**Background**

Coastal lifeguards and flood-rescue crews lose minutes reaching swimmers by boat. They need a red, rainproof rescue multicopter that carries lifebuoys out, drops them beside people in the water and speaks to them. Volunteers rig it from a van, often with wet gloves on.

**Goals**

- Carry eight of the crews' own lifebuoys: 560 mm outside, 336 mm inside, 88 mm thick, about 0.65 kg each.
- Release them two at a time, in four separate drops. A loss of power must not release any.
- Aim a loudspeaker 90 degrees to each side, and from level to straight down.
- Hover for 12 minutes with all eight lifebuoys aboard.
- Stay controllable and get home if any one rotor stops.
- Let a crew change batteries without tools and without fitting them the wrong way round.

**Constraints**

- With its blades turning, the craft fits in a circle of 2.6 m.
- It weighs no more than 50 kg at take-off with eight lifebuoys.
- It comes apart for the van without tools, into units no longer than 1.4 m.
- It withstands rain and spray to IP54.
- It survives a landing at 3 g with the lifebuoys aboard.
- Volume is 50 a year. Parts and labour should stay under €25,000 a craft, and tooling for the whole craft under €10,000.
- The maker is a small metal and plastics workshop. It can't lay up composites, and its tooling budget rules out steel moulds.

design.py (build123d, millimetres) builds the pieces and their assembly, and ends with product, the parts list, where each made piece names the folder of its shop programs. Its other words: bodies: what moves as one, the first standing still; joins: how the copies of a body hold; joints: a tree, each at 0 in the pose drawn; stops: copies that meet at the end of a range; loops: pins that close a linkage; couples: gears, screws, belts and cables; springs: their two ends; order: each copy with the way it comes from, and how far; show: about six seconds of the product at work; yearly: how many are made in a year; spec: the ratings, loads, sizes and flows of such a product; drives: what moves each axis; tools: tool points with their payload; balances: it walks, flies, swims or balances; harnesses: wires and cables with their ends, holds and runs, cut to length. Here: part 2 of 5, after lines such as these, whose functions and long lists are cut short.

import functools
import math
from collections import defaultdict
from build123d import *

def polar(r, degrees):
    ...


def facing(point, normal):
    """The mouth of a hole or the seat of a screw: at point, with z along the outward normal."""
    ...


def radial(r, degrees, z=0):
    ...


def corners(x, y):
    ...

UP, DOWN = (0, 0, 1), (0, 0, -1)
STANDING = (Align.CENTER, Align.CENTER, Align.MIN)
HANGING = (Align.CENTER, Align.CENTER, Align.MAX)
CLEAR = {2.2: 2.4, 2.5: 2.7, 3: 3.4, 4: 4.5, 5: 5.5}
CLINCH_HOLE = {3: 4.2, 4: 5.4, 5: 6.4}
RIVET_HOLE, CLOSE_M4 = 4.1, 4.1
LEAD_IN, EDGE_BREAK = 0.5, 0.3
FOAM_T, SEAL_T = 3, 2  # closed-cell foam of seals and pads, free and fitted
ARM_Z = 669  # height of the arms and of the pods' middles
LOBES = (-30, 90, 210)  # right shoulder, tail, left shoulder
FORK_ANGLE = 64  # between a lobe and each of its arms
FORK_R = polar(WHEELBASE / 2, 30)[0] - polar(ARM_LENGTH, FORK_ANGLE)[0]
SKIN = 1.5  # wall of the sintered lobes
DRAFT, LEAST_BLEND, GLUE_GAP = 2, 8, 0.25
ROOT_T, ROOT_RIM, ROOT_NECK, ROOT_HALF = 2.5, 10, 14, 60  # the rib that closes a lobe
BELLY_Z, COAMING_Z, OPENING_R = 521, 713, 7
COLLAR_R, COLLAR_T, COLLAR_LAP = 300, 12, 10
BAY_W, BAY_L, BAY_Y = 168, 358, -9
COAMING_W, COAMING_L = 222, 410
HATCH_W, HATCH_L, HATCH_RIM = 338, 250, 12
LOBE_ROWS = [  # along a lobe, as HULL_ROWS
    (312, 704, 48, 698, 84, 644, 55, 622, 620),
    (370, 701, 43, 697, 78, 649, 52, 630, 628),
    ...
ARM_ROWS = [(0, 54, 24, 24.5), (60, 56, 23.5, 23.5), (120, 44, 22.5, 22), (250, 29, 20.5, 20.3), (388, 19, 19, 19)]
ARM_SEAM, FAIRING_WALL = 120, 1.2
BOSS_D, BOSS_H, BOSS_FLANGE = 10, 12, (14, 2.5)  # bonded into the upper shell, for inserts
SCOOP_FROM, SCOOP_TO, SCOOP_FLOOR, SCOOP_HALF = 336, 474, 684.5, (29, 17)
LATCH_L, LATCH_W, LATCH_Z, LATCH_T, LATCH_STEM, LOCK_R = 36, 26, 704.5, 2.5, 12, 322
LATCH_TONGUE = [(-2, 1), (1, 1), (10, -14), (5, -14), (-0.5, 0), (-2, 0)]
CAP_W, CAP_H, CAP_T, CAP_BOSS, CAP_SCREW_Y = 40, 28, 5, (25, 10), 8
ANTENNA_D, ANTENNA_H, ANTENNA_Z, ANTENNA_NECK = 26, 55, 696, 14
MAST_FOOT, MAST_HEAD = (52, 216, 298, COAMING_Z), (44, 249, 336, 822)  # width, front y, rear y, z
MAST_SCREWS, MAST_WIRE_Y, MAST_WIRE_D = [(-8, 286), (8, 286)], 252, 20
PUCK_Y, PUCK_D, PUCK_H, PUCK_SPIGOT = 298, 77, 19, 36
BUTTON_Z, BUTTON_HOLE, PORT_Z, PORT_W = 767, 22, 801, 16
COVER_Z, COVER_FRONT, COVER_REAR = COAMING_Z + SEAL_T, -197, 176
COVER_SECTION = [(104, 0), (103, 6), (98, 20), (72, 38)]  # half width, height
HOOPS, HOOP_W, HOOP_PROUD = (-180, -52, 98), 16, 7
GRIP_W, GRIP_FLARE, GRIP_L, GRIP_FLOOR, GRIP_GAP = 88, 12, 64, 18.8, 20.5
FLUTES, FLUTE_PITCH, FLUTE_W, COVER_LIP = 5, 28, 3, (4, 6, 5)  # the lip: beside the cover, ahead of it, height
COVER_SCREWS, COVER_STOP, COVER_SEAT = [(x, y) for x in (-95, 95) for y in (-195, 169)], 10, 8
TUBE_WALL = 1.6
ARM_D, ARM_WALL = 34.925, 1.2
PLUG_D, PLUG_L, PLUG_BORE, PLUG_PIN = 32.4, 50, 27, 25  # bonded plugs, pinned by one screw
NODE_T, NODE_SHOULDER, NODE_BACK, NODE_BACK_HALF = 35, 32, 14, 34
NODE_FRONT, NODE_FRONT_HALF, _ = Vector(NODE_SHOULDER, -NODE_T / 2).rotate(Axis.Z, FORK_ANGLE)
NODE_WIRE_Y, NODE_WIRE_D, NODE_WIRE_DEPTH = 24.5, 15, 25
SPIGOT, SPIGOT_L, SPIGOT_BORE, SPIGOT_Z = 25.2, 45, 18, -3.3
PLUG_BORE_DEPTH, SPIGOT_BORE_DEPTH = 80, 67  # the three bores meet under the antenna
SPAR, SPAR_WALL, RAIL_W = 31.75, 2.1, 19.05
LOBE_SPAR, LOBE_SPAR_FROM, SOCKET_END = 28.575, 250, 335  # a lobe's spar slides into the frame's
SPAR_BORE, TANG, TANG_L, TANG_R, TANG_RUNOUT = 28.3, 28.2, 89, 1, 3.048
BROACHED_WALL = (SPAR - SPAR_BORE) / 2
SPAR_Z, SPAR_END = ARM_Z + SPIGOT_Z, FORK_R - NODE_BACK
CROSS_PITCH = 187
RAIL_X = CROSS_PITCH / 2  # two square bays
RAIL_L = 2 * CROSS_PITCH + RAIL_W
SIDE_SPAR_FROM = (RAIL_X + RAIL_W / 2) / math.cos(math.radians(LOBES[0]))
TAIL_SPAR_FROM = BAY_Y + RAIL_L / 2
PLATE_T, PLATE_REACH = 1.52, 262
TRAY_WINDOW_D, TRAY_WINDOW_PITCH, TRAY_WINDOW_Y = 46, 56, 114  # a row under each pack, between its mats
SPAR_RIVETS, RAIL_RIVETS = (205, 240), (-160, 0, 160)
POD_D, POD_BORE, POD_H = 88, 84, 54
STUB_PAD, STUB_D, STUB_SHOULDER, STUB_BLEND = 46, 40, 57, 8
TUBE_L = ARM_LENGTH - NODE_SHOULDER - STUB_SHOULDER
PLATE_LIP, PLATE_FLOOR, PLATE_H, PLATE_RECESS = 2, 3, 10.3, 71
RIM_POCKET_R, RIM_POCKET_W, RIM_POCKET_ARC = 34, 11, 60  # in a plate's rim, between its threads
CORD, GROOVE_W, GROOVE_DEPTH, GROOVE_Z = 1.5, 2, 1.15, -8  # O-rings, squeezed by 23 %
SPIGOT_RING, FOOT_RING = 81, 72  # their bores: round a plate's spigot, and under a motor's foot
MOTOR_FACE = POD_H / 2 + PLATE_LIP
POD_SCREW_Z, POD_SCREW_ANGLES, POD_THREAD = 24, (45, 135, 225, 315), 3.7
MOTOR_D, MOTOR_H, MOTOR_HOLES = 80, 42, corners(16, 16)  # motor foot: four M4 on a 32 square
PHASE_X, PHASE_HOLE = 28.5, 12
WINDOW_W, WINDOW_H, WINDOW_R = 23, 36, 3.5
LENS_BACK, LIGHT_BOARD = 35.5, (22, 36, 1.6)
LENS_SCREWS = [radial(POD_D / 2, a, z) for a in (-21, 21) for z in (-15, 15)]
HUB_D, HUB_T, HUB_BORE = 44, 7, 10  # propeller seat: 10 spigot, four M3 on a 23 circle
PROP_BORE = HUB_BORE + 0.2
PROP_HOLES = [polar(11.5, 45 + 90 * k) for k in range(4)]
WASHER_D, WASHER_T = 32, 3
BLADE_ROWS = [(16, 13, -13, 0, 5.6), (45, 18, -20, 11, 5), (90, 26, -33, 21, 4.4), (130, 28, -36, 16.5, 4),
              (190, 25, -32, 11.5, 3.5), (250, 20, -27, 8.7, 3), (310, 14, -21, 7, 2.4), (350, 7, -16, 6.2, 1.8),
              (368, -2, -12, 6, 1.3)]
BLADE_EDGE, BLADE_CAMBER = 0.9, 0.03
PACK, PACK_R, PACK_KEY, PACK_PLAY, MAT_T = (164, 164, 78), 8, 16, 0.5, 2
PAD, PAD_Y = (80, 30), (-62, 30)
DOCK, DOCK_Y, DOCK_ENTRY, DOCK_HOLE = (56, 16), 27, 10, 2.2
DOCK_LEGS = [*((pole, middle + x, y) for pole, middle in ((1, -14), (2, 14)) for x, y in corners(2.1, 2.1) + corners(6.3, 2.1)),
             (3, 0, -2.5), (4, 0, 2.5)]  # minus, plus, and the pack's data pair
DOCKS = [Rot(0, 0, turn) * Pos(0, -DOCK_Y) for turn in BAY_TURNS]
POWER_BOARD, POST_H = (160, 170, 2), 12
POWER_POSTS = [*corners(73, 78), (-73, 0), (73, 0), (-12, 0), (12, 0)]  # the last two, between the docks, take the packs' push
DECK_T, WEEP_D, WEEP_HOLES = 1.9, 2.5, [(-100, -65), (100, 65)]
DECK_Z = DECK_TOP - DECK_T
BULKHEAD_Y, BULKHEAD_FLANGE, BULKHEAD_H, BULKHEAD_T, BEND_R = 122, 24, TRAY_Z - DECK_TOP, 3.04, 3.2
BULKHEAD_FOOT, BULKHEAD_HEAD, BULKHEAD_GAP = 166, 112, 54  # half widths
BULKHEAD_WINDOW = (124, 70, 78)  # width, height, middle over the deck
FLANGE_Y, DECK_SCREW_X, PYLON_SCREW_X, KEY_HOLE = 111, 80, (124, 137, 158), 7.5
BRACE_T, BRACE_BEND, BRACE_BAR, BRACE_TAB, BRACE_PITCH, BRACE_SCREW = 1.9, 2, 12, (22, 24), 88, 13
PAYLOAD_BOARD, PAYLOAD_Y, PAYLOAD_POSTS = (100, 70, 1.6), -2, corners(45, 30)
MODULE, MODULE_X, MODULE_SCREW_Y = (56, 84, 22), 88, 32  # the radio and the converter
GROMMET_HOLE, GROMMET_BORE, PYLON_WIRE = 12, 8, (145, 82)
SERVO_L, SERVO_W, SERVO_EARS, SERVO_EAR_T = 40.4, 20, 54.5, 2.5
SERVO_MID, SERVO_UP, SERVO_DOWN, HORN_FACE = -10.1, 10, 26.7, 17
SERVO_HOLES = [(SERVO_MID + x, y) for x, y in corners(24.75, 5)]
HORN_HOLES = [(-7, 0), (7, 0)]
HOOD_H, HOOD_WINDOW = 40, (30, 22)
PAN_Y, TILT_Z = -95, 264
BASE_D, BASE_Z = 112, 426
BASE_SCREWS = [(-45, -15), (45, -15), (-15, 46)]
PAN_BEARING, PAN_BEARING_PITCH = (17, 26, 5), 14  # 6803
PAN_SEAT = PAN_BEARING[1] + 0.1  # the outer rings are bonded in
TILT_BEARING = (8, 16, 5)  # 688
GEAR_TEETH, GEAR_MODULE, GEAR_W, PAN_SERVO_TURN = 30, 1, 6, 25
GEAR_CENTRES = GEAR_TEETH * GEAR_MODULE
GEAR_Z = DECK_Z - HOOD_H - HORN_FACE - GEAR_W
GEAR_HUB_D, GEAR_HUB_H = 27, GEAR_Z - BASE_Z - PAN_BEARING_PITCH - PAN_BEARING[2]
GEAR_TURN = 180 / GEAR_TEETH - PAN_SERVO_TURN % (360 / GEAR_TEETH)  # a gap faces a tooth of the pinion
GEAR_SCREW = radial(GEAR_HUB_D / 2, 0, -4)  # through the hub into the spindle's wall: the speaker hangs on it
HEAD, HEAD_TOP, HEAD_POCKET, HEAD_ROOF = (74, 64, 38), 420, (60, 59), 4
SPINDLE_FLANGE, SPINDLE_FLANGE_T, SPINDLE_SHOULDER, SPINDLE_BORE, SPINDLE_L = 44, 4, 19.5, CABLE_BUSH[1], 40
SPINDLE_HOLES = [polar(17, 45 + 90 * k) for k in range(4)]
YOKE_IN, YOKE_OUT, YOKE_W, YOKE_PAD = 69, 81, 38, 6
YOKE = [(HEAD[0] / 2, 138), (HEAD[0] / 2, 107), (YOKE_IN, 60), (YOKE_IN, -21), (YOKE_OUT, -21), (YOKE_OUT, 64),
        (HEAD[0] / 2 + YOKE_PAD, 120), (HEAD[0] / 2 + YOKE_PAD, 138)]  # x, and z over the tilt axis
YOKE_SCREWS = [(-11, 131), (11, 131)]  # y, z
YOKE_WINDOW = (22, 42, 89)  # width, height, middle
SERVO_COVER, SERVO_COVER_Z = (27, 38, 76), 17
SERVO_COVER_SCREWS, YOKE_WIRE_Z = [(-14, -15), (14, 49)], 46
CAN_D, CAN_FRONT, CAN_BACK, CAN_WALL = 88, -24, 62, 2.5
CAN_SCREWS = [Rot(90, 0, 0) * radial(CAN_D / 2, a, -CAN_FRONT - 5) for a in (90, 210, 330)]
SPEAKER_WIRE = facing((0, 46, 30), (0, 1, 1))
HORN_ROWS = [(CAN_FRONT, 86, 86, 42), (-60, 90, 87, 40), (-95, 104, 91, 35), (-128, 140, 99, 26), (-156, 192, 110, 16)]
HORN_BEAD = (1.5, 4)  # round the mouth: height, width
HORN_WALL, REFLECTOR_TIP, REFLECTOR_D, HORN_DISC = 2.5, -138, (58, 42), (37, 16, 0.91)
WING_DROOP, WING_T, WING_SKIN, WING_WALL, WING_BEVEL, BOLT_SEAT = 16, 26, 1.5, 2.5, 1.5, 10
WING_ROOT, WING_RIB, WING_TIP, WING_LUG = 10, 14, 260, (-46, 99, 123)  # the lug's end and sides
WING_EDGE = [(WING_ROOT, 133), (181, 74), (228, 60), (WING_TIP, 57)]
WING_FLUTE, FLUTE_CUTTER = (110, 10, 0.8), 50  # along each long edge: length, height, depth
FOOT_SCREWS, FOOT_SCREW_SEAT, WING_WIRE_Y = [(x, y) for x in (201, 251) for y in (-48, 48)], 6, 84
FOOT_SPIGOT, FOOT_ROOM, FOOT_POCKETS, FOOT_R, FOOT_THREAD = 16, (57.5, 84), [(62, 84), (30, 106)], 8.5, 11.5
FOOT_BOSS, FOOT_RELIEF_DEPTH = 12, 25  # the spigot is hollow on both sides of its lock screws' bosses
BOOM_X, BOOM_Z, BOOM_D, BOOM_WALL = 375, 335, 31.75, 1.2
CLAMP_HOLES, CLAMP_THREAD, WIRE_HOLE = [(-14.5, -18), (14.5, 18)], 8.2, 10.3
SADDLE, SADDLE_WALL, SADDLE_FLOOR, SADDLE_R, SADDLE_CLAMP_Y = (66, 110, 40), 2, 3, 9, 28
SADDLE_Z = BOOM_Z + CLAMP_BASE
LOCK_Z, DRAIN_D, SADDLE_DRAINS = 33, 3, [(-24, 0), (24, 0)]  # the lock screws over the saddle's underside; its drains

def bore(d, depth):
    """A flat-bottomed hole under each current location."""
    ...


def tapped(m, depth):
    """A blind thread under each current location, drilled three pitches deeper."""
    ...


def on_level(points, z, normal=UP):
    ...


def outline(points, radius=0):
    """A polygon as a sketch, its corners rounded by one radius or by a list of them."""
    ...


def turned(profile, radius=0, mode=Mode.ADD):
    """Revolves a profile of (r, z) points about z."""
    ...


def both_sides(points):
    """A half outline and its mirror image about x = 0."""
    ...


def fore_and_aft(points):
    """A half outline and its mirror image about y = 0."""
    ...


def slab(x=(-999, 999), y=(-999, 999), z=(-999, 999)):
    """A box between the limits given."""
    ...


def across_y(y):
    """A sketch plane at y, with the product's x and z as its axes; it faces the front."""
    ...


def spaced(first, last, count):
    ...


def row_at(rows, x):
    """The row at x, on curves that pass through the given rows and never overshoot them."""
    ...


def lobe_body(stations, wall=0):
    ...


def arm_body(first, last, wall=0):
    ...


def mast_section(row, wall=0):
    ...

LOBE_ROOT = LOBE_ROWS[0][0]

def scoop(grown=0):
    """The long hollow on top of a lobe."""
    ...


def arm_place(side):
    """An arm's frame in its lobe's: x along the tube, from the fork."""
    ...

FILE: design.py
@functools.cache
def lobe_skin():
    root, end = LOBE_ROOT, LOBE_ROWS[-1][0]
    branch = arm_place(1) * arm_body(26, ARM_SEAM)
    branch_room = arm_place(1) * arm_body(28, ARM_SEAM - 5, SKIN)
    cheeks = [slab((0, root + ROOT_T), sorted((side * (ROOT_HALF + 0.15), side * 99))) for side in (-1, 1)]  # beside its rib
    trunk_room = lobe_body(spaced(root - 1, end - 3, 14), SKIN) - scoop(SKIN) - cheeks
    hollow = scoop()
    with BuildPart() as lobe:
        add(lobe_body(spaced(root, end, 14)))
        add([branch, branch.mirror(Plane.XZ)])
        add(slab((root, SCOOP_FROM - 4), (-LATCH_W / 2, LATCH_W / 2), (LATCH_Z - 6, LATCH_Z)))
        with Locations((FORK_R, 0, ANTENNA_Z)):
            Cylinder(ANTENNA_D / 2 + 5, 5, align=HANGING)
        for room in (trunk_room, branch_room, branch_room.mirror(Plane.XZ), hollow):
            add(room, mode=Mode.SUBTRACT)
        with Locations((LOCK_R, 0, LATCH_Z)):
            bore(LATCH_STEM + 0.3, 10)
        with Locations(*[arm_place(side) * facing((ARM_SEAM + 1, 0, 0), (1, 0, 0)) for side in (-1, 1)]):
            bore(ARM_D + 0.3, 8)
        with Locations((FORK_R, 0, ANTENNA_Z)):
            bore(ANTENNA_NECK + 0.6, 8)
        with Locations(facing((root + ROOT_RIM + 3, 0, LOBE_ROWS[0][-1]), DOWN)):
            bore(WEEP_D, 8)  # drain
        with BuildSketch(Plane.YZ.offset(end)):
            with Locations((0, ARM_Z)):
                SlotOverall(CAP_BOSS[0] + 0.6, CAP_BOSS[1] + 0.6)
        extrude(amount=-5, mode=Mode.SUBTRACT)
    return lobe.part


def lobe_half(keep):
    skin = lobe_skin()
    with BuildPart() as half:
        add(skin)
        split(bisect_by=Plane.XY.offset(ARM_Z), keep=keep)
    return half.part


def make_upper_lobe():
    return lobe_half(Keep.TOP)


def make_lower_lobe():
    return lobe_half(Keep.BOTTOM)


def make_arm_fairing():
    end = ARM_ROWS[-1][0]
    with BuildPart() as fairing:
        add(arm_body(ARM_SEAM, end))
        add(arm_body(ARM_SEAM + 4, end - 70, FAIRING_WALL), mode=Mode.SUBTRACT)
        with Locations(facing((end, 0, 0), (1, 0, 0))):
            bore(ARM_D + 0.3, end)
        with Locations(Pos(NODE_SHOULDER, 6, 0) * TUBE_PINS[1]):
            bore(9, 8)
    return fairing.part


def make_lobe_latch():
    """The grey tab on a lobe's root, about its thumb screw. The screw passes through the frame's spar into the lobe's,
    and draws the two against each other and against this stem."""
    first = COLLAR_R - LOCK_R
    last = first + LATCH_L
    with BuildPart() as latch:
        with BuildSketch():
            with Locations((first + LATCH_L / 2, 0)):
                RectangleRounded(LATCH_L, LATCH_W, 4)
        extrude(amount=LATCH_T)
        chamfer(latch.edges().group_by(Axis.Z)[-1], 1)
        # its tongue runs down into the scoop
        extrude(Plane.XZ * Pos(last, 0) * outline(LATCH_TONGUE), LATCH_W / 2 - 4, both=True)
        Cylinder(LATCH_STEM / 2, LATCH_Z - SPAR_Z - SPAR / 2, align=HANGING)
        chamfer(latch.edges().group_by(Axis.Z)[0], LEAD_IN)
        Hole(CLEAR[5] / 2)
    return latch.part


CAP_DEPTH = LOBE_ROWS[-1][0] - FORK_R - NODE_FRONT


def make_fork_cap():
    """Closes the crotch of a fork over both lobe halves; z points away from the hull."""
    with BuildPart() as cap:
        with BuildSketch():
            RectangleRounded(CAP_W, CAP_H, 8)
        extrude(amount=CAP_T)
        chamfer(cap.edges().group_by(Axis.Z)[-1], 2)
        with BuildSketch():
            SlotOverall(*CAP_BOSS)
        extrude(amount=-CAP_DEPTH)
        with GridLocations(2 * CAP_SCREW_Y, 0, 2, 1):
            Hole(CLEAR[3] / 2)
    return cap.part


def mast_face(z):
    """A place on the mast's leaning front."""
    lean = (MAST_HEAD[1] - MAST_FOOT[1]) / (MAST_HEAD[3] - MAST_FOOT[3])
    return Location(Plane((0, MAST_FOOT[1] + lean * (z - COAMING_Z), z), x_dir=(1, 0, 0), z_dir=(0, -1, lean)))


def make_mast():
    room = Solid.make_loft([mast_section(row, 2.5).face().outer_wire() for row in (MAST_FOOT, MAST_HEAD)])
    with BuildPart() as mast:
        loft([mast_section(MAST_FOOT), mast_section(MAST_HEAD)])
        split(bisect_by=Plane.XY.offset(COAMING_Z + GLUE_GAP))
        with Locations(*on_level(MAST_SCREWS, COAMING_Z)):
            Cylinder(BOSS_D / 2, GLUE_GAP, align=STANDING)  # it stands on the shell's bosses, in sealant
        add(room & slab(z=(COAMING_Z + 4, MAST_HEAD[3] - 3)), mode=Mode.SUBTRACT)
        with Locations((0, PUCK_Y, MAST_HEAD[3])):
            bore(PUCK_SPIGOT + 0.3, 4)
        with Locations((0, MAST_WIRE_Y, COAMING_Z + 4)):
            bore(MAST_WIRE_D, 4)
        with Locations(*on_level(MAST_SCREWS, COAMING_Z + 4)):
            bore(CLEAR[4], 4)
        with Locations(mast_face(BUTTON_Z)):
            with Locations((-19, 0, 1.2), (19, 0, 1.2)):
                Box(2, 104, 3.4, align=HANGING)  # a ridge on each side of the front panel
            bore(BUTTON_HOLE + 0.3, 4)
        with Locations(mast_face(PORT_Z)):
            bore(10.3, 4)
    return mast.part


def cover_body(less=0):
    """The battery cover's bevelled block, smaller all round by less."""
    top = COVER_SECTION[-1][1]
    section = both_sides([(x - less, z - less * z / top) for x, z in COVER_SECTION])
    side = [(COVER_FRONT + less, 0), (COVER_REAR - less, 0), (COVER_REAR - 6 - less, 50), (COVER_FRONT + 14 + less, 50)]
    with BuildPart(mode=Mode.PRIVATE) as body:
        extrude(across_y(0) * outline(section), 250, both=True)
        extrude(Plane.YZ * outline(side), 150, both=True, mode=Mode.INTERSECT)
    return body.part


def make_battery_cover():
    top, wall = COVER_SECTION[-1][1], SKIN + 0.4
    hoop = both_sides([(105, 0), (103, 23), (75, top + HOOP_PROUD)])
    beside, ahead, lip = COVER_LIP
    flutes = [slab((x - FLUTE_W / 2, x + FLUTE_W / 2), z=(lip + 1, 99))
              for x in spaced(-FLUTE_PITCH * (FLUTES // 2), FLUTE_PITCH * (FLUTES // 2), FLUTES)]

    def well(more):
        half = GRIP_W / 2 + more
        return outline(both_sides([(half, GRIP_FLOOR - more), (half + GRIP_FLARE, top - more / 2)]))

    with BuildPart() as cover:
        add(cover_body())
        add([flute - cover_body(1) for flute in flutes], mode=Mode.SUBTRACT)
        with BuildSketch():
            with Locations((0, (COVER_FRONT - ahead + COVER_REAR) / 2)):
                RectangleRounded(2 * (COVER_SECTION[0][0] + beside), COVER_REAR - COVER_FRONT + ahead, 6)
        extrude(amount=lip)
        for y in HOOPS:
            extrude(across_y(y) * outline(hoop, [0, 8, 8, 8, 8, 0]), HOOP_W / 2, both=True)
            # a stud on each shoulder
            with Locations(*[facing((side * 94, y, 30), (side * 22, 0, 28)) for side in (-1, 1)]):
                Cylinder(4.5, 4)
        add(cover_body(wall), mode=Mode.SUBTRACT)
        # a well for the fingers under each of the two grips
        for y in HOOPS[1:]:
            extrude(across_y(y) * well(2), GRIP_L / 2 + 2, both=True)
            extrude(across_y(y) * well(0), GRIP_L / 2, both=True, mode=Mode.SUBTRACT)
            with Locations((0, y, GRIP_FLOOR)):
                Box(GRIP_W, HOOP_W, GRIP_GAP, align=STANDING, mode=Mode.SUBTRACT)
        # a notch at each corner for a thumb screw, on a stop that sets the seal's squeeze
        for x, y in COVER_SCREWS:
            add(Solid.make_cylinder(14, top, Plane((x, y, 0))) & cover_body(0.8))
        with Locations(*on_level(COVER_SCREWS, lip)):
            Cylinder(12, top + HOOP_PROUD, align=STANDING, mode=Mode.SUBTRACT)
        with Locations(*on_level(COVER_SCREWS, -SEAL_T, DOWN)):
            Cylinder(COVER_STOP / 2, COVER_SEAT + SEAL_T, align=HANGING)
            bore(CLEAR[4], COVER_SEAT + SEAL_T)
            bore(6.4, 7.5)  # the keeper's travel
    return cover.part


def make_cover_seal():
    with BuildPart() as seal:
        with BuildSketch():
            with Locations((0, BAY_Y)):
                RectangleRounded(COAMING_W - 6, COAMING_L - 6, 9)
                RectangleRounded(BAY_W, BAY_L, OPENING_R, mode=Mode.SUBTRACT)
            with Locations(*COVER_SCREWS):
                Circle(COVER_STOP / 2 + 0.5, mode=Mode.SUBTRACT)
        extrude(amount=FOAM_T)
    return seal.part


def make_deck_seal():
    with BuildPart() as seal:
        with BuildSketch():
            RectangleRounded(HATCH_W + 2 * HATCH_RIM, HATCH_L + 2 * HATCH_RIM, HATCH_RIM)
            RectangleRounded(HATCH_W, HATCH_L, OPENING_R, mode=Mode.SUBTRACT)
        extrude(amount=FOAM_T)
    return seal.part


def cushion(thickness):
    with BuildPart() as pad:
        with BuildSketch():
            RectangleRounded(*PAD, 3)
        extrude(amount=thickness)
    return pad.part


def make_battery_pad():
    """In the cover: it holds a pack down on its mats."""
    return cushion(FOAM_T)


def make_battery_mat():
    """Solid rubber: a pack stands on two, so that its dock carries no load."""
    return cushion(MAT_T)


def pack_outline(more=0):
    """One corner is cut off, so that a pack enters its bay one way only."""
    x, y = PACK[0] / 2 + more, PACK[1] / 2 + more
    return outline([(x, y - PACK_KEY), (x - PACK_KEY, y), *corners(x, y)[1:]], [3, 3, PACK_R, PACK_R, PACK_R])


def make_bay_liner():
    """Guides a pack onto its dock; a pack that is turned stops on the filled corner, 20 above the dock"""
    bay = CROSS_PITCH - RAIL_W - 0.2
    with BuildPart() as liner:
        with BuildSketch():
            RectangleRounded(bay, bay, PACK_R)
        extrude(amount=SPAR + PLATE_T)
        extrude(pack_outline(PACK_PLAY), SPAR + PLATE_T, mode=Mode.SUBTRACT)
        chamfer(liner.faces().sort_by(Axis.Z)[-1].inner_wires()[0].edges(), LEAD_IN)
    return liner.part


# ---------------------------------------------------------------- pieces: frame
def spar(side, wall, first, last, holes, mitre=0):
    """A square tube along x."""
    with BuildPart() as tube:
        with BuildSketch(Plane.YZ.offset(last)):
            Rectangle(side, side)
            Rectangle(side - 2 * wall, side - 2 * wall, mode=Mode.SUBTRACT)
        extrude(amount=-last)
        split(bisect_by=Plane((first, 0, 0), z_dir=(*polar(1, mitre), 0)))
        for d, mouths in holes:
            with Locations(*mouths):
                bore(d, 2 * wall)
    return tube.part


SPIGOT_SCREWS = [facing((SPAR_END - PLUG_PIN, s * LOBE_SPAR / 2, 0), (0, s, 0)) for s in (-1, 1)]
SPAR_HOLES = [(RIVET_HOLE, [facing((x, 0, s * SPAR / 2), (0, 0, s)) for x in SPAR_RIVETS for s in (-1, 1)]),
              (CLEAR[5], [facing((LOCK_R, 0, s * SPAR / 2), (0, 0, s)) for s in (-1, 1)])]
LOBE_SPAR_HOLES = [(CLEAR[3], SPIGOT_SCREWS), (CLINCH_HOLE[5], on_level([(LOCK_R, 0)], LOBE_SPAR / 2))]
# The bulkheads hang on screws inside the rails; the key reaches these through the rails' tops.
BULKHEAD_SCREWS, RAIL_SCREWS = corners(RAIL_X, FLANGE_Y), [(y - BAY_Y, 0) for y in (-FLANGE_Y, FLANGE_Y)]
RAIL_HOLES = [(RIVET_HOLE, [facing((x, 0, s * SPAR / 2), (0, 0, s)) for x in RAIL_RIVETS for s in (-1, 1)]),
              (KEY_HOLE, on_level(RAIL_SCREWS, SPAR / 2)), (CLEAR[4], on_level(RAIL_SCREWS, -SPAR / 2, DOWN))]
FRAME_RIVETS = [*(polar(r, a) for a in LOBES for r in SPAR_RIVETS),
                *((x, BAY_Y + y) for x in (-RAIL_X, RAIL_X) for y in RAIL_RIVETS)]


def frame_spar(first, mitre=0):
    """Its outer end is the socket for a lobe's tang."""
    tube = spar(SPAR, BROACHED_WALL, first, SOCKET_END, SPAR_HOLES, mitre)
    with BuildPart() as socket:
        add(tube)
        chamfer(socket.faces().sort_by(Axis.X)[-1].inner_wires()[0].edges(), LEAD_IN)
    return socket.part


def make_side_spar():
    return frame_spar(SIDE_SPAR_FROM, -LOBES[0])


def make_tail_spar():
    return frame_spar(TAIL_SPAR_FROM)


def make_lobe_spar():
    """Its tang runs out in a radius, as the spar is bent hardest there."""
    tube = spar(LOBE_SPAR, TUBE_WALL, LOBE_SPAR_FROM, SPAR_END, LOBE_SPAR_HOLES)
    with BuildPart() as waste:
        with BuildSketch(Plane.YZ.offset(LOBE_SPAR_FROM)):
            Rectangle(TANG + 4 * TANG_RUNOUT, TANG + 4 * TANG_RUNOUT)
            RectangleRounded(TANG, TANG, TANG_R, mode=Mode.SUBTRACT)
        extrude(amount=TANG_L)
        fillet(waste.faces().sort_by(Axis.X)[-1].inner_wires()[0].edges(), TANG_RUNOUT)
    with BuildPart() as lobe_spar:
        add(tube)
        add(waste.part, mode=Mode.SUBTRACT)
        chamfer(lobe_spar.faces().sort_by(Axis.X)[0].outer_wire().edges(), LEAD_IN)
    return lobe_spar.part


def frame_tube(length, holes=()):
    with BuildPart() as tube:
        Box(length, RAIL_W, SPAR)
        Box(length, RAIL_W - 2 * TUBE_WALL, SPAR - 2 * TUBE_WALL, mode=Mode.SUBTRACT)
        for d, mouths in holes:
            with Locations(*mouths):
                bore(d, 2 * TUBE_WALL)
    return tube.part


def make_rail():
    return frame_tube(RAIL_L, RAIL_HOLES)


def make_cross_member():
    return frame_tube(2 * RAIL_X - RAIL_W)


def frame_plate():
    """The three-armed outline that tray and top plate share, with their rivet holes."""
    with BuildSketch(mode=Mode.PRIVATE) as plate:
        with Locations((0, BAY_Y)):
            RectangleRounded(2 * RAIL_X + RAIL_W, RAIL_L, 4)
        for angle, root, half in zip(LOBES, (70, 170, 70), (62, 50, 62)):
            arm = outline([(root, -half), (PLATE_REACH, -17), (PLATE_REACH, 17), (root, half)], 5)
            add(arm, rotation=angle)
        with Locations(*FRAME_RIVETS):
            Circle(RIVET_HOLE / 2, mode=Mode.SUBTRACT)
    return plate.sketch


def make_top_plate():
    with BuildPart() as plate:
        with BuildSketch():
            add(frame_plate())
            with Locations((0, BAY_Y)), GridLocations(0, CROSS_PITCH, 1, 2):
                RectangleRounded(2 * RAIL_X - RAIL_W + 1, CROSS_PITCH - RAIL_W + 1, 4, mode=Mode.SUBTRACT)
            with Locations(*BULKHEAD_SCREWS):
                Circle(KEY_HOLE / 2, mode=Mode.SUBTRACT)
        extrude(amount=PLATE_T)
    return plate.part


TRAY_POSTS = [(x, BAY_Y + y) for x, y in POWER_POSTS]


def make_battery_tray():
    with BuildPart() as tray:
        with BuildSketch():
            add(frame_plate())
            with Locations((0, BAY_Y)), GridLocations(0, 2 * DOCK_Y, 1, 2):
                RectangleRounded(DOCK[0] + 4, DOCK[1] + 4, 2, mode=Mode.SUBTRACT)
            with Locations((0, BAY_Y)), GridLocations(TRAY_WINDOW_PITCH, 2 * TRAY_WINDOW_Y, 3, 2):
                Circle(TRAY_WINDOW_D / 2, mode=Mode.SUBTRACT)
            for d, points in ((CLINCH_HOLE[3], TRAY_POSTS), (CLEAR[4], BULKHEAD_SCREWS)):
                with Locations(*points):
                    Circle(d / 2, mode=Mode.SUBTRACT)
        extrude(amount=PLATE_T)
    return tray.part

def bulkhead_outline(foot, head, reach):
    """The web between the heights foot and head, running on by reach for the flanges."""
    half = [(BULKHEAD_GAP, foot + 9), (BULKHEAD_GAP, foot - reach), (BULKHEAD_FOOT, foot - reach),
            (BULKHEAD_FOOT, foot + 22), (BULKHEAD_HEAD, head - 12), (BULKHEAD_HEAD, head + reach)]
    with BuildSketch(mode=Mode.PRIVATE) as web:
        add(outline(both_sides(half), [2, *[0] * 10, 2]))
        with Locations((0, foot + BULKHEAD_WINDOW[2])):
            RectangleRounded(*BULKHEAD_WINDOW[:2], 14, mode=Mode.SUBTRACT)
        with Locations((-96, foot + 64), (96, foot + 64)):
            Circle(20, mode=Mode.SUBTRACT)
    return web.sketch


BULKHEAD_SEATS = [(m, facing((s * x, FLANGE_Y - BULKHEAD_Y, z), way)) for s in (-1, 1) for m, x, z, way in
                  ((4, RAIL_X, BULKHEAD_H - BULKHEAD_T, DOWN), (4, DECK_SCREW_X, BULKHEAD_T, UP),
                   *((5, x, BULKHEAD_T, UP) for x in PYLON_SCREW_X))]
BRACE_SCREWS = [facing((x, 0, BULKHEAD_H / 2 + z), (0, 1, 0)) for x, z in corners(BULKHEAD_HEAD - BRACE_SCREW, BRACE_PITCH / 2)]


def make_bulkhead():
    """A channel across the hull that carries deck and pylons on the rails; its flanges point to -y."""
    with BuildPart() as bulkhead:
        with BuildSketch(Plane.YZ):
            with Locations((-BULKHEAD_FLANGE, BULKHEAD_H / 2)):
                RectangleRounded(2 * BULKHEAD_FLANGE, BULKHEAD_H, BEND_R + BULKHEAD_T)
                RectangleRounded(2 * (BULKHEAD_FLANGE - BULKHEAD_T), BULKHEAD_H - 2 * BULKHEAD_T, BEND_R,
                                 mode=Mode.SUBTRACT)
        extrude(amount=BULKHEAD_FOOT, both=True)
        extrude(across_y(0) * bulkhead_outline(0, BULKHEAD_H, 1), BULKHEAD_FLANGE, mode=Mode.INTERSECT)
        for m, seat in BULKHEAD_SEATS:
            with Locations(seat):
                bore(CLINCH_HOLE[m], BULKHEAD_T)
        with Locations(*BRACE_SCREWS):
            bore(CLEAR[4], BULKHEAD_T)
    return bulkhead.part


BRACE_HALF = BULKHEAD_Y - BULKHEAD_T
BRACE_SEATS = [facing((x * (BRACE_HALF - BRACE_T), y, BRACE_SCREW), (-x, 0, 0)) for x, y in corners(1, BRACE_PITCH / 2)]


def brace_outline(reach):
    """Two crossed bars, whose ends run on to reach for the tabs."""
    knee = Vector(BRACE_HALF - 12, BRACE_PITCH / 2)
    with BuildSketch(mode=Mode.PRIVATE) as cross:
        for side in (-1, 1):
            SlotCenterToCenter(2 * knee.length, BRACE_BAR, rotation=side * math.degrees(math.atan2(knee.Y, knee.X)))
        with Locations(*corners((reach + knee.X - 6) / 2, knee.Y)):
            Rectangle(reach - knee.X + 6, BRACE_TAB[1])
    return cross.sketch


def make_side_brace():
    """Ties the two bulkheads together against fore-and-aft loads; its four tabs point to +z."""
    with BuildPart() as brace:
        with BuildSketch(Plane.XZ):
            with Locations((0, BRACE_TAB[0])):
                RectangleRounded(2 * BRACE_HALF, 2 * BRACE_TAB[0], BRACE_BEND + BRACE_T)
                RectangleRounded(2 * (BRACE_HALF - BRACE_T), 2 * (BRACE_TAB[0] - BRACE_T), BRACE_BEND, mode=Mode.SUBTRACT)
        extrude(amount=BRACE_PITCH, both=True)
        extrude(brace_outline(BRACE_HALF + 1), BRACE_TAB[0], mode=Mode.INTERSECT)
        with Locations(*BRACE_SEATS):
            bore(CLINCH_HOLE[4], BRACE_T)
    return brace.part


PAN_SERVO = Pos(0, PAN_Y + GEAR_CENTRES, DECK_Z - HOOD_H) * Rot(0, 0, PAN_SERVO_TURN) * Rot(180, 0, 0)
PAN_SERVO_HOLES = [tuple((PAN_SERVO * Pos(*p)).position)[:2] for p in SERVO_HOLES]
DECK_GROMMETS = [*corners(*PYLON_WIRE), (0, PAN_Y), (0, PAN_Y + GEAR_CENTRES)]
DECK_POSTS = [(x, PAYLOAD_Y + y) for x, y in PAYLOAD_POSTS]
DECK_BASE_SCREWS = [(x, PAN_Y + y) for x, y in BASE_SCREWS]
PYLON_SCREWS = [p for x in PYLON_SCREW_X for p in corners(x, FLANGE_Y)]


def make_avionics_deck():
    with BuildPart() as deck:
        with BuildSketch():
            RectangleRounded(HATCH_W + 2 * HATCH_RIM, HATCH_L + 2 * HATCH_RIM, HATCH_RIM)
            with Locations((0, PAN_Y)):
                Circle(BASE_D / 2 + 2)
            for d, points in ((GROMMET_HOLE, DECK_GROMMETS), (CLINCH_HOLE[3], DECK_POSTS), (CLEAR[5], PYLON_SCREWS),
                              (CLEAR[4], corners(DECK_SCREW_X, FLANGE_Y) + DECK_BASE_SCREWS),
                              (CLEAR[3], corners(MODULE_X, MODULE_SCREW_Y) + PAN_SERVO_HOLES), (WEEP_D, WEEP_HOLES)):
                with Locations(*points):
                    Circle(d / 2, mode=Mode.SUBTRACT)
        extrude(amount=DECK_T)
        chamfer([edge for face in deck.faces().filter_by(Axis.Z) for edge in face.outer_wire().edges()], EDGE_BREAK)
    return deck.part


# ---------------------------------------------------------------- pieces: arms and pods
NODE_PINS = [*(Rot(0, 0, s * FORK_ANGLE) * facing((NODE_SHOULDER + PLUG_PIN, s * PLUG_D / 2, 0), (0, s, 0))
               for s in (-1, 1)),
             *(facing((-NODE_BACK - PLUG_PIN, s * SPIGOT / 2, SPIGOT_Z), (0, s, 0)) for s in (-1, 1))]
NODE_CAP_HOLES = [facing((NODE_FRONT, y, 0), (1, 0, 0)) for y in (-CAP_SCREW_Y, CAP_SCREW_Y)]


def node_outline():
    heel = Vector(NODE_SHOULDER, NODE_T / 2 + 2).rotate(Axis.Z, FORK_ANGLE)
    half = [(NODE_FRONT, NODE_FRONT_HALF), (heel.X, heel.Y), (-NODE_BACK, NODE_BACK_HALF)]
    return fore_and_aft(half)


def make_fork_node():
    """A square spigot for the spar and two plugs for the arms, bored through for the wires"""
    reach = NODE_SHOULDER + PLUG_L
    plug_ends = [radial(reach, s * FORK_ANGLE) for s in (-1, 1)]
    spigot_end = facing((-NODE_BACK - SPIGOT_L, 0, SPIGOT_Z), (-1, 0, 0))
    with BuildPart() as node:
        extrude(outline(node_outline()), NODE_T / 2, both=True)
        with Locations(*plug_ends):
            Cylinder(PLUG_D / 2, PLUG_L, align=HANGING)
        with Locations(spigot_end):
            Box(SPIGOT, SPIGOT, SPIGOT_L, align=HANGING)
        for end in (*plug_ends, spigot_end):
            chamfer(node.faces().sort_by_distance(end.position)[0].edges(), LEAD_IN)
        for end in plug_ends:
            with Locations(end):
                bore(PLUG_BORE, PLUG_BORE_DEPTH)
        with Locations(spigot_end):
            bore(SPIGOT_BORE, SPIGOT_BORE_DEPTH)
        with Locations(*[facing((-NODE_BACK, s * NODE_WIRE_Y, 0), (-1, 0, 0)) for s in (-1, 1)]):
            bore(NODE_WIRE_D, NODE_WIRE_DEPTH)
        with Locations((0, 0, NODE_T / 2)):
            bore(8, NODE_T / 2)  # M8 for the antenna
        with Locations(*NODE_PINS):
            bore(3, 5)
        with Locations(*NODE_CAP_HOLES):
            tapped(3, 6)
    return node.part


TUBE_PINS = [facing((x, ARM_D / 2, 0), (0, 1, 0)) for x in (PLUG_PIN, TUBE_L - PLUG_PIN)]


def make_arm_tube():
    with BuildPart() as tube:
        with BuildSketch(Plane.YZ):
            Circle(ARM_D / 2)
            Circle(ARM_D / 2 - ARM_WALL, mode=Mode.SUBTRACT)
        extrude(amount=TUBE_L)
        with Locations(*TUBE_PINS):
            bore(CLEAR[3], 4)
    return tube.part


STUB_END = STUB_SHOULDER + PLUG_L
STUB_PIN = facing((-STUB_SHOULDER - PLUG_PIN, PLUG_D / 2, 0), (0, 1, 0))
POD_SCREWS = [radial(POD_D / 2, a, s * POD_SCREW_Z) for s in (1, -1) for a in POD_SCREW_ANGLES]


def pod_outline(reach):
    """The ring in plan, blended into the bar that its stub is cut from."""
    with BuildSketch(mode=Mode.PRIVATE) as plan:
        Circle(POD_D / 2)
        Rectangle(reach, STUB_D + 1, align=(Align.MAX, Align.CENTER))
        fillet(plan.vertices().group_by(Axis.X)[1], STUB_BLEND + 0.2)
    return plan.sketch


def make_pod_housing():
    """One piece with the stub that is bonded into the arm at -x; the light shines toward +x."""
    end = radial(STUB_END, 180)
    with BuildPart() as housing:
        extrude(pod_outline(STUB_END), POD_H / 2, both=True)
        split(bisect_by=Plane.YZ.offset(-STUB_PAD))
        with Locations(radial(STUB_SHOULDER, 180)):
            Cylinder(STUB_D / 2, STUB_SHOULDER, align=HANGING)
        with Locations(end):
            Cylinder(PLUG_D / 2, PLUG_L, align=HANGING)
        chamfer(housing.faces().sort_by(Axis.X)[0].edges(), LEAD_IN)
        Hole(POD_BORE / 2)
        chamfer(housing.edges(Select.LAST).filter_by(GeomType.CIRCLE), LEAD_IN)
        with Locations(end):
            bore(PLUG_BORE, STUB_END)
        with Locations(STUB_PIN):
            bore(3, 5)
        with BuildSketch(Plane.YZ):
            RectangleRounded(WINDOW_W, WINDOW_H, WINDOW_R)
        extrude(amount=POD_D, mode=Mode.SUBTRACT)
        with Locations(*POD_SCREWS):
            bore(CLEAR[2.5], 4)
        with Locations(*LENS_SCREWS):
            bore(CLEAR[2.2], 4)
    return housing.part


PLATE_SPIGOT = POD_BORE / 2 - 0.04
PLATE_PROFILE = [(0, 0), (POD_D / 2 - 1.4, 0), (POD_D / 2, -1.4), (POD_D / 2, -PLATE_LIP), (PLATE_SPIGOT, -PLATE_LIP),
                 (PLATE_SPIGOT, LEAD_IN - PLATE_H), (PLATE_SPIGOT - LEAD_IN, -PLATE_H), (PLATE_RECESS / 2, -PLATE_H),
                 (PLATE_RECESS / 2, -PLATE_FLOOR), (0, -PLATE_FLOOR)]
PLATE_SCREWS = [radial(PLATE_SPIGOT, a, POD_SCREW_Z - MOTOR_FACE) for a in POD_SCREW_ANGLES]
GROOVE_D, FOOT_GROOVE_D = POD_BORE - 2 * GROOVE_DEPTH, FOOT_RING + CORD  # floor of the one, middle of the other


def rim_pockets():
    arc = Edge.make_circle(RIM_POCKET_R, start_angle=0, end_angle=RIM_POCKET_ARC)
    between = 180 / len(POD_SCREW_ANGLES)
    with BuildSketch(mode=Mode.PRIVATE) as pockets:
        for angle in POD_SCREW_ANGLES:
            SlotArc(arc, RIM_POCKET_W, rotation=angle + between - RIM_POCKET_ARC / 2)
    return pockets.sketch


def make_motor_plate():
    """Closes one end of a pod: the motor stands on it, the controller lies against its inside. Its radial threads are
    blind and lie outside the spigot's ring; its through holes lie inside the ring under the motor's foot."""
    with BuildPart() as plate:
        turned(PLATE_PROFILE)
        extrude(Pos(0, 0, -PLATE_FLOOR) * rim_pockets(), PLATE_H, dir=DOWN, mode=Mode.SUBTRACT)
        with BuildSketch(Plane.XY.offset(GROOVE_Z)):
            Circle(POD_D / 2)
            Circle(GROOVE_D / 2, mode=Mode.SUBTRACT)
        extrude(amount=GROOVE_W / 2, both=True, mode=Mode.SUBTRACT)
        with BuildSketch():
            Circle((FOOT_GROOVE_D + GROOVE_W) / 2)
            Circle((FOOT_GROOVE_D - GROOVE_W) / 2, mode=Mode.SUBTRACT)
        extrude(amount=-GROOVE_DEPTH, mode=Mode.SUBTRACT)
        with Locations(*MOTOR_HOLES):
            Hole(CLEAR[4] / 2)
        with Locations((PHASE_X, 0)):
            Hole(PHASE_HOLE / 2)
        with Locations(*PLATE_SCREWS):
            tapped(2.5, POD_THREAD)
    return plate.part


def make_pod_lens():
    """Bedded in sealant. The light board lies between two ribs, in which the screws' holes end."""
    high, rib = MOTOR_FACE - PLATE_H - 0.3, 2
    with BuildPart() as lens:
        with BuildSketch(Plane.YZ.offset(LENS_BACK)):
            RectangleRounded(WINDOW_W - 0.5, WINDOW_H - 0.5, WINDOW_R)
        extrude(amount=12)
        Cylinder(POD_D / 2 + 0.4, POD_H, mode=Mode.INTERSECT)
        with BuildSketch():
            Circle(POD_BORE / 2)
            with Locations((LENS_BACK - rib, 0)):
                Rectangle(20, 39, align=(Align.MIN, Align.CENTER), mode=Mode.INTERSECT)
                Rectangle(2 * rib, LIGHT_BOARD[0] + 0.6, mode=Mode.SUBTRACT)
        extrude(amount=high, both=True)
        add(slab((LENS_BACK, POD_BORE / 2 - 0.5), (-9, 9), (-16, 16)), mode=Mode.SUBTRACT)
        with Locations(*LENS_SCREWS):
            bore(1.7, 7)
    return lens.part


def blade_point(r, share, side=0):
    """A point of the blade at radius r, share of the way from trailing to leading edge: side 1 above, -1 below."""
    lead, trail, angle, thick = row_at(BLADE_ROWS, r)
    y = trail + (lead - trail) * share
    arch = 4 * share * (1 - share) * BLADE_CAMBER * (lead - trail) * min(angle / 6, 1)
    belly = max(math.sin(math.pi * share ** 1.5), 0) ** 0.8
    half = (BLADE_EDGE + (thick - BLADE_EDGE) * belly) / 2
    return Vector(r, y, y * math.tan(math.radians(angle)) + arch + side * half)


BLADE_STATIONS = [16, 30, 45, 65, 90, 115, 145, 180, 220, 260, 295, 325, 345, 358, 368]


@functools.cache
def make_anticlockwise_propeller():
    """Pressed carbon, bought balanced."""
    sections = []
    for r in BLADE_STATIONS:
        upper, lower = ([blade_point(r, share, side) for share in spaced(0, 1, 9)] for side in (1, -1))
        sections.append(Wire([Edge.make_spline(upper, parameters=range(9)), Edge.make_line(upper[-1], lower[-1]),
                              Edge.make_spline(lower[::-1], parameters=range(9)), Edge.make_line(lower[0], upper[0])]))
    blade = Solid.make_loft(sections)
    with BuildPart() as propeller:
        turned([(0, -HUB_T / 2), (HUB_D / 2 - 0.5, -HUB_T / 2), (HUB_D / 2, 0), (HUB_D / 2 - 0.5, HUB_T / 2),
                (0, HUB_T / 2)])
        add([blade, blade.rotate(Axis.Z, 180)])
        Hole(PROP_BORE / 2)
        with Locations(*PROP_HOLES):
            Hole(CLEAR[3] / 2)
    return propeller.part


def make_clockwise_propeller():
    other = make_anticlockwise_propeller()
    with BuildPart() as propeller:
        mirror(other, about=Plane.XZ)
    return propeller.part


WASHER_PROFILE = [(HUB_BORE / 2, 0), (WASHER_D / 2, 0), (WASHER_D / 2, WASHER_T - 1), (WASHER_D / 2 - 1, WASHER_T),
                  (HUB_BORE / 2, WASHER_T)]


def make_propeller_plate():
    with BuildPart() as plate:
        turned(WASHER_PROFILE)
        with Locations(*PROP_HOLES):
            Hole(CLEAR[3] / 2)
    return plate.part


# ---------------------------------------------------------------- pieces: boards
def bare_board(size, holes=()):
    with BuildPart() as board:
        with BuildSketch():
            Rectangle(*size[:2])
            for point in holes:
                with Locations(point):
                    Circle(1.6, mode=Mode.SUBTRACT)
        extrude(amount=size[2])
    return board.part


def make_power_board():
    bare = bare_board(POWER_BOARD, POWER_POSTS)
    with BuildPart() as board:
        add(bare)
        with Locations(*DOCKS), Locations(*[leg[1:] for leg in DOCK_LEGS]):
            Hole(DOCK_HOLE / 2)
    return board.part


def make_payload_board():
    return bare_board(PAYLOAD_BOARD, PAYLOAD_POSTS)


def make_light_board():
    return bare_board(LIGHT_BOARD)


# ---------------------------------------------------------------- pieces: speaker gimbal
def make_gimbal_base():
    """A bowl under the deck with the two pan bearings in its floor; z = 0 is its underside."""
    r, high, wide = BASE_D / 2, DECK_Z - BASE_Z, PAN_BEARING[2]
    top = PAN_BEARING_PITCH + wide
    with BuildPart() as base:
        turned([(11.5, 0), (38, 0), (r, 22), (r, high), (r - 2, high), (r - 2, 23), (37, 3), (17, 3), (17, top),
                (11.5, top)], [0, 16, 24, 0, 0, 22, 14, 3, 0, 0])
        with Locations(facing((0, 0, 0), DOWN), Pos(0, 0, top)):
            bore(PAN_SEAT, wide)
        for x, y in BASE_SCREWS:
            with Locations(Pos(x, y, high) * Rot(0, 0, math.degrees(math.atan2(y, x))) * Pos(1, 0)):
                Box(12, 10, 14, align=HANGING)
        with Locations(*on_level(BASE_SCREWS, high)):
            bore(5, 10)  # M4 inserts
        with Locations(radial(r + 1, GEAR_TURN, GEAR_Z - BASE_Z + GEAR_SCREW.position.Z)):
            bore(7, 10)  # the way to the gear's screw
        with Locations((0, -44, 12)):
            Box(16, 8, 14)
        with BuildSketch(across_y(-48)):
            with Locations((0, 11)):
                RectangleRounded(12, 8, 2)
                RectangleRounded(9, 5, 1, mode=Mode.SUBTRACT)
        extrude(amount=1, both=True, mode=Mode.SUBTRACT)
        with Locations((0, 26, 3)):
            bore(3, 3)  # drain
    return base.part


SPINDLE_PROFILE = [(SPINDLE_BORE / 2, 0), (SPINDLE_FLANGE / 2, 0), (SPINDLE_FLANGE / 2, SPINDLE_FLANGE_T),
                   (SPINDLE_SHOULDER / 2, SPINDLE_FLANGE_T), (SPINDLE_SHOULDER / 2, BASE_Z - HEAD_TOP),
                   (PAN_BEARING[0] / 2, BASE_Z - HEAD_TOP), (PAN_BEARING[0] / 2, SPINDLE_L - LEAD_IN),
                   (PAN_BEARING[0] / 2 - LEAD_IN, SPINDLE_L), (SPINDLE_BORE / 2, SPINDLE_L)]
SPINDLE_THREAD = radial(PAN_BEARING[0] / 2, GEAR_TURN, GEAR_Z - HEAD_TOP + GEAR_SCREW.position.Z)


def make_pan_spindle():
    with BuildPart() as spindle:
        turned(SPINDLE_PROFILE)
        with Locations(*SPINDLE_HOLES):
            Hole(1.5)
        with Locations(SPINDLE_THREAD):
            bore(3, 5)
    return spindle.part


GEAR_BACKLASH = 0.1


@functools.cache
def gear_outline():
    """Involute teeth of 20 degrees, one of them on the x axis."""
    pitch = GEAR_CENTRES / 2
    base, root, tip = pitch * math.cos(math.radians(20)), pitch - 1.25 * GEAR_MODULE, pitch + GEAR_MODULE

    def involute(r):
        return math.tan(math.acos(base / r)) - math.acos(base / r)

    flank = [(r, math.degrees((math.pi * GEAR_MODULE / 2 - GEAR_BACKLASH) / 2 / pitch + involute(pitch) - involute(r)))
             for r in spaced(base, tip, 5)]
    step, foot = 360 / GEAR_TEETH, flank[0][1]
    with BuildLine(mode=Mode.PRIVATE) as tooth:
        rising = Spline(*[polar(r, -half) for r, half in flank])
        falling = Spline(*[polar(r, half) for r, half in flank])
        Line(rising @ 1, falling @ 1)
        Polyline(falling @ 0, polar(root, foot), polar(root, step - foot), polar(base, step - foot))
    return Face(Wire([edge.rotate(Axis.Z, step * k) for k in range(GEAR_TEETH) for edge in tooth.edges()]))


GEAR_HUB = [(SPINDLE_SHOULDER / 2, -GEAR_HUB_H), (SPINDLE_SHOULDER / 2, 1 - GEAR_HUB_H),
            (GEAR_HUB_D / 2, 1 - GEAR_HUB_H), (GEAR_HUB_D / 2, 0)]
GEAR_BORE, PINION_BORE, GEAR_TIP = PAN_BEARING[0] + 0.03, 6, GEAR_CENTRES / 2 + GEAR_MODULE


def make_spindle_gear():
    with BuildPart() as gear:
        extrude(gear_outline(), GEAR_W, dir=UP)
        turned([(0, -GEAR_HUB_H), *GEAR_HUB, (0, 0)])
        Hole(GEAR_BORE / 2)
        with Locations(GEAR_SCREW):
            bore(CLEAR[3], 8)
    return gear.part


def make_servo_gear():
    with BuildPart() as gear:
        extrude(gear_outline(), GEAR_W, dir=UP)
        Hole(PINION_BORE / 2)
        with Locations(*HORN_HOLES):
            Hole(CLEAR[3] / 2)
    return gear.part


HEAD_SCREWS = [facing((s * HEAD[0] / 2, y, TILT_Z + z - HEAD_TOP), (s, 0, 0)) for s in (-1, 1) for y, z in YOKE_SCREWS]
HEAD_FRONT_SCREWS = [facing((x, -HEAD[1] / 2, 6 - HEAD[2]), (0, -1, 0)) for x in (-21, 21)]


def make_yoke_head():
    """The block under the spindle, hollow from below; z = 0 is its top."""
    with BuildPart() as head:
        with BuildSketch():
            RectangleRounded(*HEAD[:2], 5)
        extrude(amount=-HEAD[2])
        with BuildSketch(Plane.XY.offset(-HEAD_ROOF)):
            RectangleRounded(*HEAD_POCKET, 7)
        extrude(amount=-HEAD[2], mode=Mode.SUBTRACT)
        Hole(SPINDLE_BORE / 2)
        with Locations(*SPINDLE_HOLES):
            Hole(CLEAR[3] / 2)
        with Locations(*HEAD_SCREWS):
            bore(4, 9)
        with Locations(*HEAD_FRONT_SCREWS):
            bore(2.5, 4)
    return head.part


def yoke_arm():
    """The dog-leg that both arms share, at +x of the tilt axis's middle."""
    with BuildPart(mode=Mode.PRIVATE) as arm:
        extrude(Plane.XZ * outline(YOKE, [0, 0, 8, 0, 0, 8, 7, 0]), YOKE_W / 2, both=True)
        with BuildSketch(Plane.YZ):
            with Locations((0, YOKE_WINDOW[2])):
                RectangleRounded(*YOKE_WINDOW[:2], 7)
            with Locations(*YOKE_SCREWS):
                Circle(CLEAR[4] / 2)
        extrude(amount=YOKE_OUT, mode=Mode.SUBTRACT)
    return arm.part


SERVO_WINDOW, IDLER_WINDOW = (SERVO_W + 6, SERVO_L + 0.6, 3.5), (22, 36, 7, 34)  # width, height, radius, middle


def make_drive_arm():
    with BuildPart() as arm:
        add(yoke_arm())
        with BuildSketch(Plane.YZ):
            with Locations((0, -SERVO_MID)):
                RectangleRounded(*SERVO_WINDOW)
            with Locations(*[(y, -x) for x, y in SERVO_HOLES], *SERVO_COVER_SCREWS):
                Circle(1.5)
            with Locations((0, YOKE_WIRE_Z)):
                Circle(WIRE_HOLE / 2)
        extrude(amount=YOKE_OUT, mode=Mode.SUBTRACT)
    return arm.part


IDLER_SEAT, IDLER_SEAT_DEPTH, IDLER_BORE = TILT_BEARING[1] - 0.01, 9, 13


def make_idler_arm():
    with BuildPart() as arm:
        add(yoke_arm())
        with BuildSketch(Plane.YZ):
            Circle(IDLER_BORE / 2)
            with Locations((0, IDLER_WINDOW[3])):
                RectangleRounded(*IDLER_WINDOW[:3])
        extrude(amount=YOKE_OUT, mode=Mode.SUBTRACT)
        with Locations(radial(YOKE_OUT, 0)):
            bore(IDLER_SEAT, IDLER_SEAT_DEPTH)
    return arm.part


def make_servo_cover():
    """The box on the outside of the drive arm; z points away from the arm."""
    deep, wide, high = SERVO_COVER
    with BuildPart() as cover:
        with BuildSketch():
            with Locations((0, SERVO_COVER_Z)):
                RectangleRounded(wide, high, 4)
        extrude(amount=deep)
        chamfer(cover.edges().group_by(Axis.Z)[-1], 1)
        with BuildSketch():
            with Locations((0, SERVO_COVER_Z)):
                RectangleRounded(wide - 3.6, high - 3.6, 2.2)
            with Locations(*SERVO_COVER_SCREWS):
                RectangleRounded(8.5, 9.5, 1, mode=Mode.SUBTRACT)
        extrude(amount=deep - 1.8, mode=Mode.SUBTRACT)
        with Locations(*on_level(SERVO_COVER_SCREWS, deep)):
            CounterBoreHole(CLEAR[3] / 2, 3, 3)
    return cover.part


def make_driver_can():
    """Holds the horn's driver on the tilt axis; the servo drives its boss at -x."""
    r, drive = CAN_D / 2, YOKE_IN - HORN_FACE
    with BuildPart() as can:
        with Locations(facing((0, CAN_BACK, 0), (0, 1, 0))):
            Cylinder(r, CAN_BACK - CAN_FRONT, align=HANGING)
        fillet(can.edges().sort_by(Axis.Y)[-1], 16)
        offset(amount=-CAN_WALL, openings=can.faces().sort_by(Axis.Y)[0])
        for x, angle in ((drive, 180), (YOKE_IN - 1, 0)):
            with Locations(radial(x, angle)):
                Cylinder(12, x - r + 4.5, align=HANGING)
        with Locations(radial(YOKE_IN - 1, 0)):
            bore(TILT_BEARING[0] + 0.1, 20)
        with Locations(*[facing((8.5 - drive, 0, z), (1, 0, 0)) for z, _ in HORN_HOLES]):
            bore(CLEAR[3], 9)
            Cylinder(3.1, 6, align=STANDING, mode=Mode.SUBTRACT)
            Cylinder(1.9, 2 * YOKE_IN, align=STANDING, mode=Mode.SUBTRACT)  # the driver's way to these screws
        with Locations(facing((0, CAN_BACK, 0), (0, 1, 0))):
            bore(CLEAR[5], 4)
        with Locations(*CAN_SCREWS):
            bore(CLEAR[2.2], 4)
        with Locations(SPEAKER_WIRE):
            Cylinder(4.2, 30, align=STANDING, mode=Mode.SUBTRACT)
        with Locations(*on_level([(0, CAN_FRONT + 14), (0, CAN_BACK - 18)], -r, DOWN)):
            bore(DRAIN_D, 4)  # the driver is weatherproof, and the can drains
    return can.part


def horn_body(wall=0):
    sections = []
    for y in spaced(HORN_ROWS[0][0], HORN_ROWS[-1][0], 9):
        wide, high, corner = row_at(HORN_ROWS[::-1], y)
        flare = (wide - row_at(HORN_ROWS[::-1], y + 1)[0]) / 2
        with BuildSketch(across_y(y), mode=Mode.PRIVATE) as section:
            RectangleRounded(wide - 2 * wall * math.hypot(1, flare), high - 2 * wall, corner - wall)
        sections.append(section.sketch.face().outer_wire())
    return Solid.make_loft(sections)


def make_horn():
    """A folded horn: the sound runs up the inner tube, back inside the reflector, and out through the flare."""
    throat, tip, spigot = -CAN_FRONT, -REFLECTOR_TIP, CAN_D / 2 - CAN_WALL - 0.15
    wide, narrow = (d / 2 for d in REFLECTOR_D)
    with BuildPart() as core:  # about z, which becomes the forward axis
        turned([(spigot, throat - 10), (spigot, throat + 2.5), (12, throat + 2.5), (14, tip - 18), (12.5, tip - 18),
                (10, throat), (spigot - 7, throat), (spigot - 7, throat - 10)])
        turned([(wide, throat + 22), (narrow, tip), (8, tip), (8, tip - 2), (0, tip - 2), (0, tip - 4),
                (narrow - 1.6, tip - 4), (wide - 1.8, throat + 22)], [0, 3, 0, 0, 0, 0, 0, 0])
        with Locations((0, 0, throat + 20)), PolarLocations(19.5, 3, 30):
            Box(15.6, 2, 38)
        with Locations((0, 0, tip - 2)):
            Cone(4, 2.5, 3, align=STANDING)
    outer, inner = horn_body(), horn_body(HORN_WALL)
    with BuildPart() as horn:
        add(outer)
        mouth, across, high, corner = HORN_ROWS[-1]
        with BuildSketch(across_y(mouth)):
            RectangleRounded(across + 2 * HORN_BEAD[0], high + 2 * HORN_BEAD[0], corner + HORN_BEAD[0])
        extrude(amount=-HORN_BEAD[1])
        fillet(horn.faces().sort_by(Axis.Y)[0].outer_wire().edges(), HORN_BEAD[0])
        add(inner, mode=Mode.SUBTRACT)
        add(core.part, rotation=(90, 0, 0))
        with Locations(*CAN_SCREWS):
            bore(1.7, 11)
    return horn.part


def make_horn_disc():
    """The bright plate on the reflector's nose."""
    with BuildPart() as disc:
        Cylinder(HORN_DISC[0] / 2, HORN_DISC[2], align=STANDING)
        Hole(HORN_DISC[1] / 2)
    return disc.part


def make_servo_hood():
    """Stands between a servo's ears and what carries it; the case shows in its windows."""
    with BuildPart() as hood:
        with BuildSketch():
            with Locations((SERVO_MID, 0)):
                RectangleRounded(SERVO_EARS + 2.5, SERVO_W + 4, 3)
                Rectangle(SERVO_L + 0.8, SERVO_W + 0.8, mode=Mode.SUBTRACT)
            with Locations(*SERVO_HOLES):
                Circle(CLEAR[3] / 2, mode=Mode.SUBTRACT)
        extrude(amount=HOOD_H)
        with BuildSketch(Plane.XZ):
            with Locations((SERVO_MID, 4 + HOOD_WINDOW[1] / 2)):
                RectangleRounded(*HOOD_WINDOW, 3)
        extrude(amount=SERVO_W, both=True, mode=Mode.SUBTRACT)
    return hood.part


# ---------------------------------------------------------------- pieces: carrier
LOCK_SEATS = [facing((0, s * SADDLE[1] / 2, LOCK_Z), (0, s, 0)) for s in (-1, 1)]
SPIGOT_PLAY = 0.25
WING_PLACE = Pos(BULKHEAD_FOOT, 0, DECK_Z) * Rot(0, WING_DROOP, 0)
WING_UNDERSIDE = Plane(WING_PLACE).offset(-WING_T)
WING_BOLTS = [p for p in PYLON_SCREWS if p[0] > 0]
WING_WIRES = [facing((WING_ROOT, s * WING_WIRE_Y, -WING_T / 2), (-1, 0, 0)) for s in (-1, 1)]
FOOT_PLACE = Pos(BOOM_X, 0, SADDLE_Z + SADDLE[2])
FOOT_LOCKS = [Pos(0, 0, -SADDLE[2]) * seat * Pos(0, 0, -SADDLE_WALL - SPIGOT_PLAY) for seat in LOCK_SEATS]
FOOT_RELIEF = ((FOOT_ROOM[0] - FOOT_BOSS) / 2, SADDLE[1] - (SADDLE[0] - FOOT_ROOM[0]))
FOOT_RELIEFS = [(s * (FOOT_ROOM[0] + FOOT_BOSS) / 4, 0) for s in (-1, 1)]
FOOT_THREADS = [WING_PLACE * seat for seat in on_level(FOOT_SCREWS, -WING_T)]


def flute_line(side):
    """The ends of the line that the cutter of an edge's flute runs along."""
    a, b = (Vector(x, side * y) for x, y in WING_EDGE[:2])
    along = (b - a).normalized()
    middle = (a + b) / 2 + along.rotate(Axis.Z, side * 90) * (FLUTE_CUTTER / 2 - WING_FLUTE[2])
    return [middle + along * (k * WING_FLUTE[0] / 2) for k in (-1, 1)]
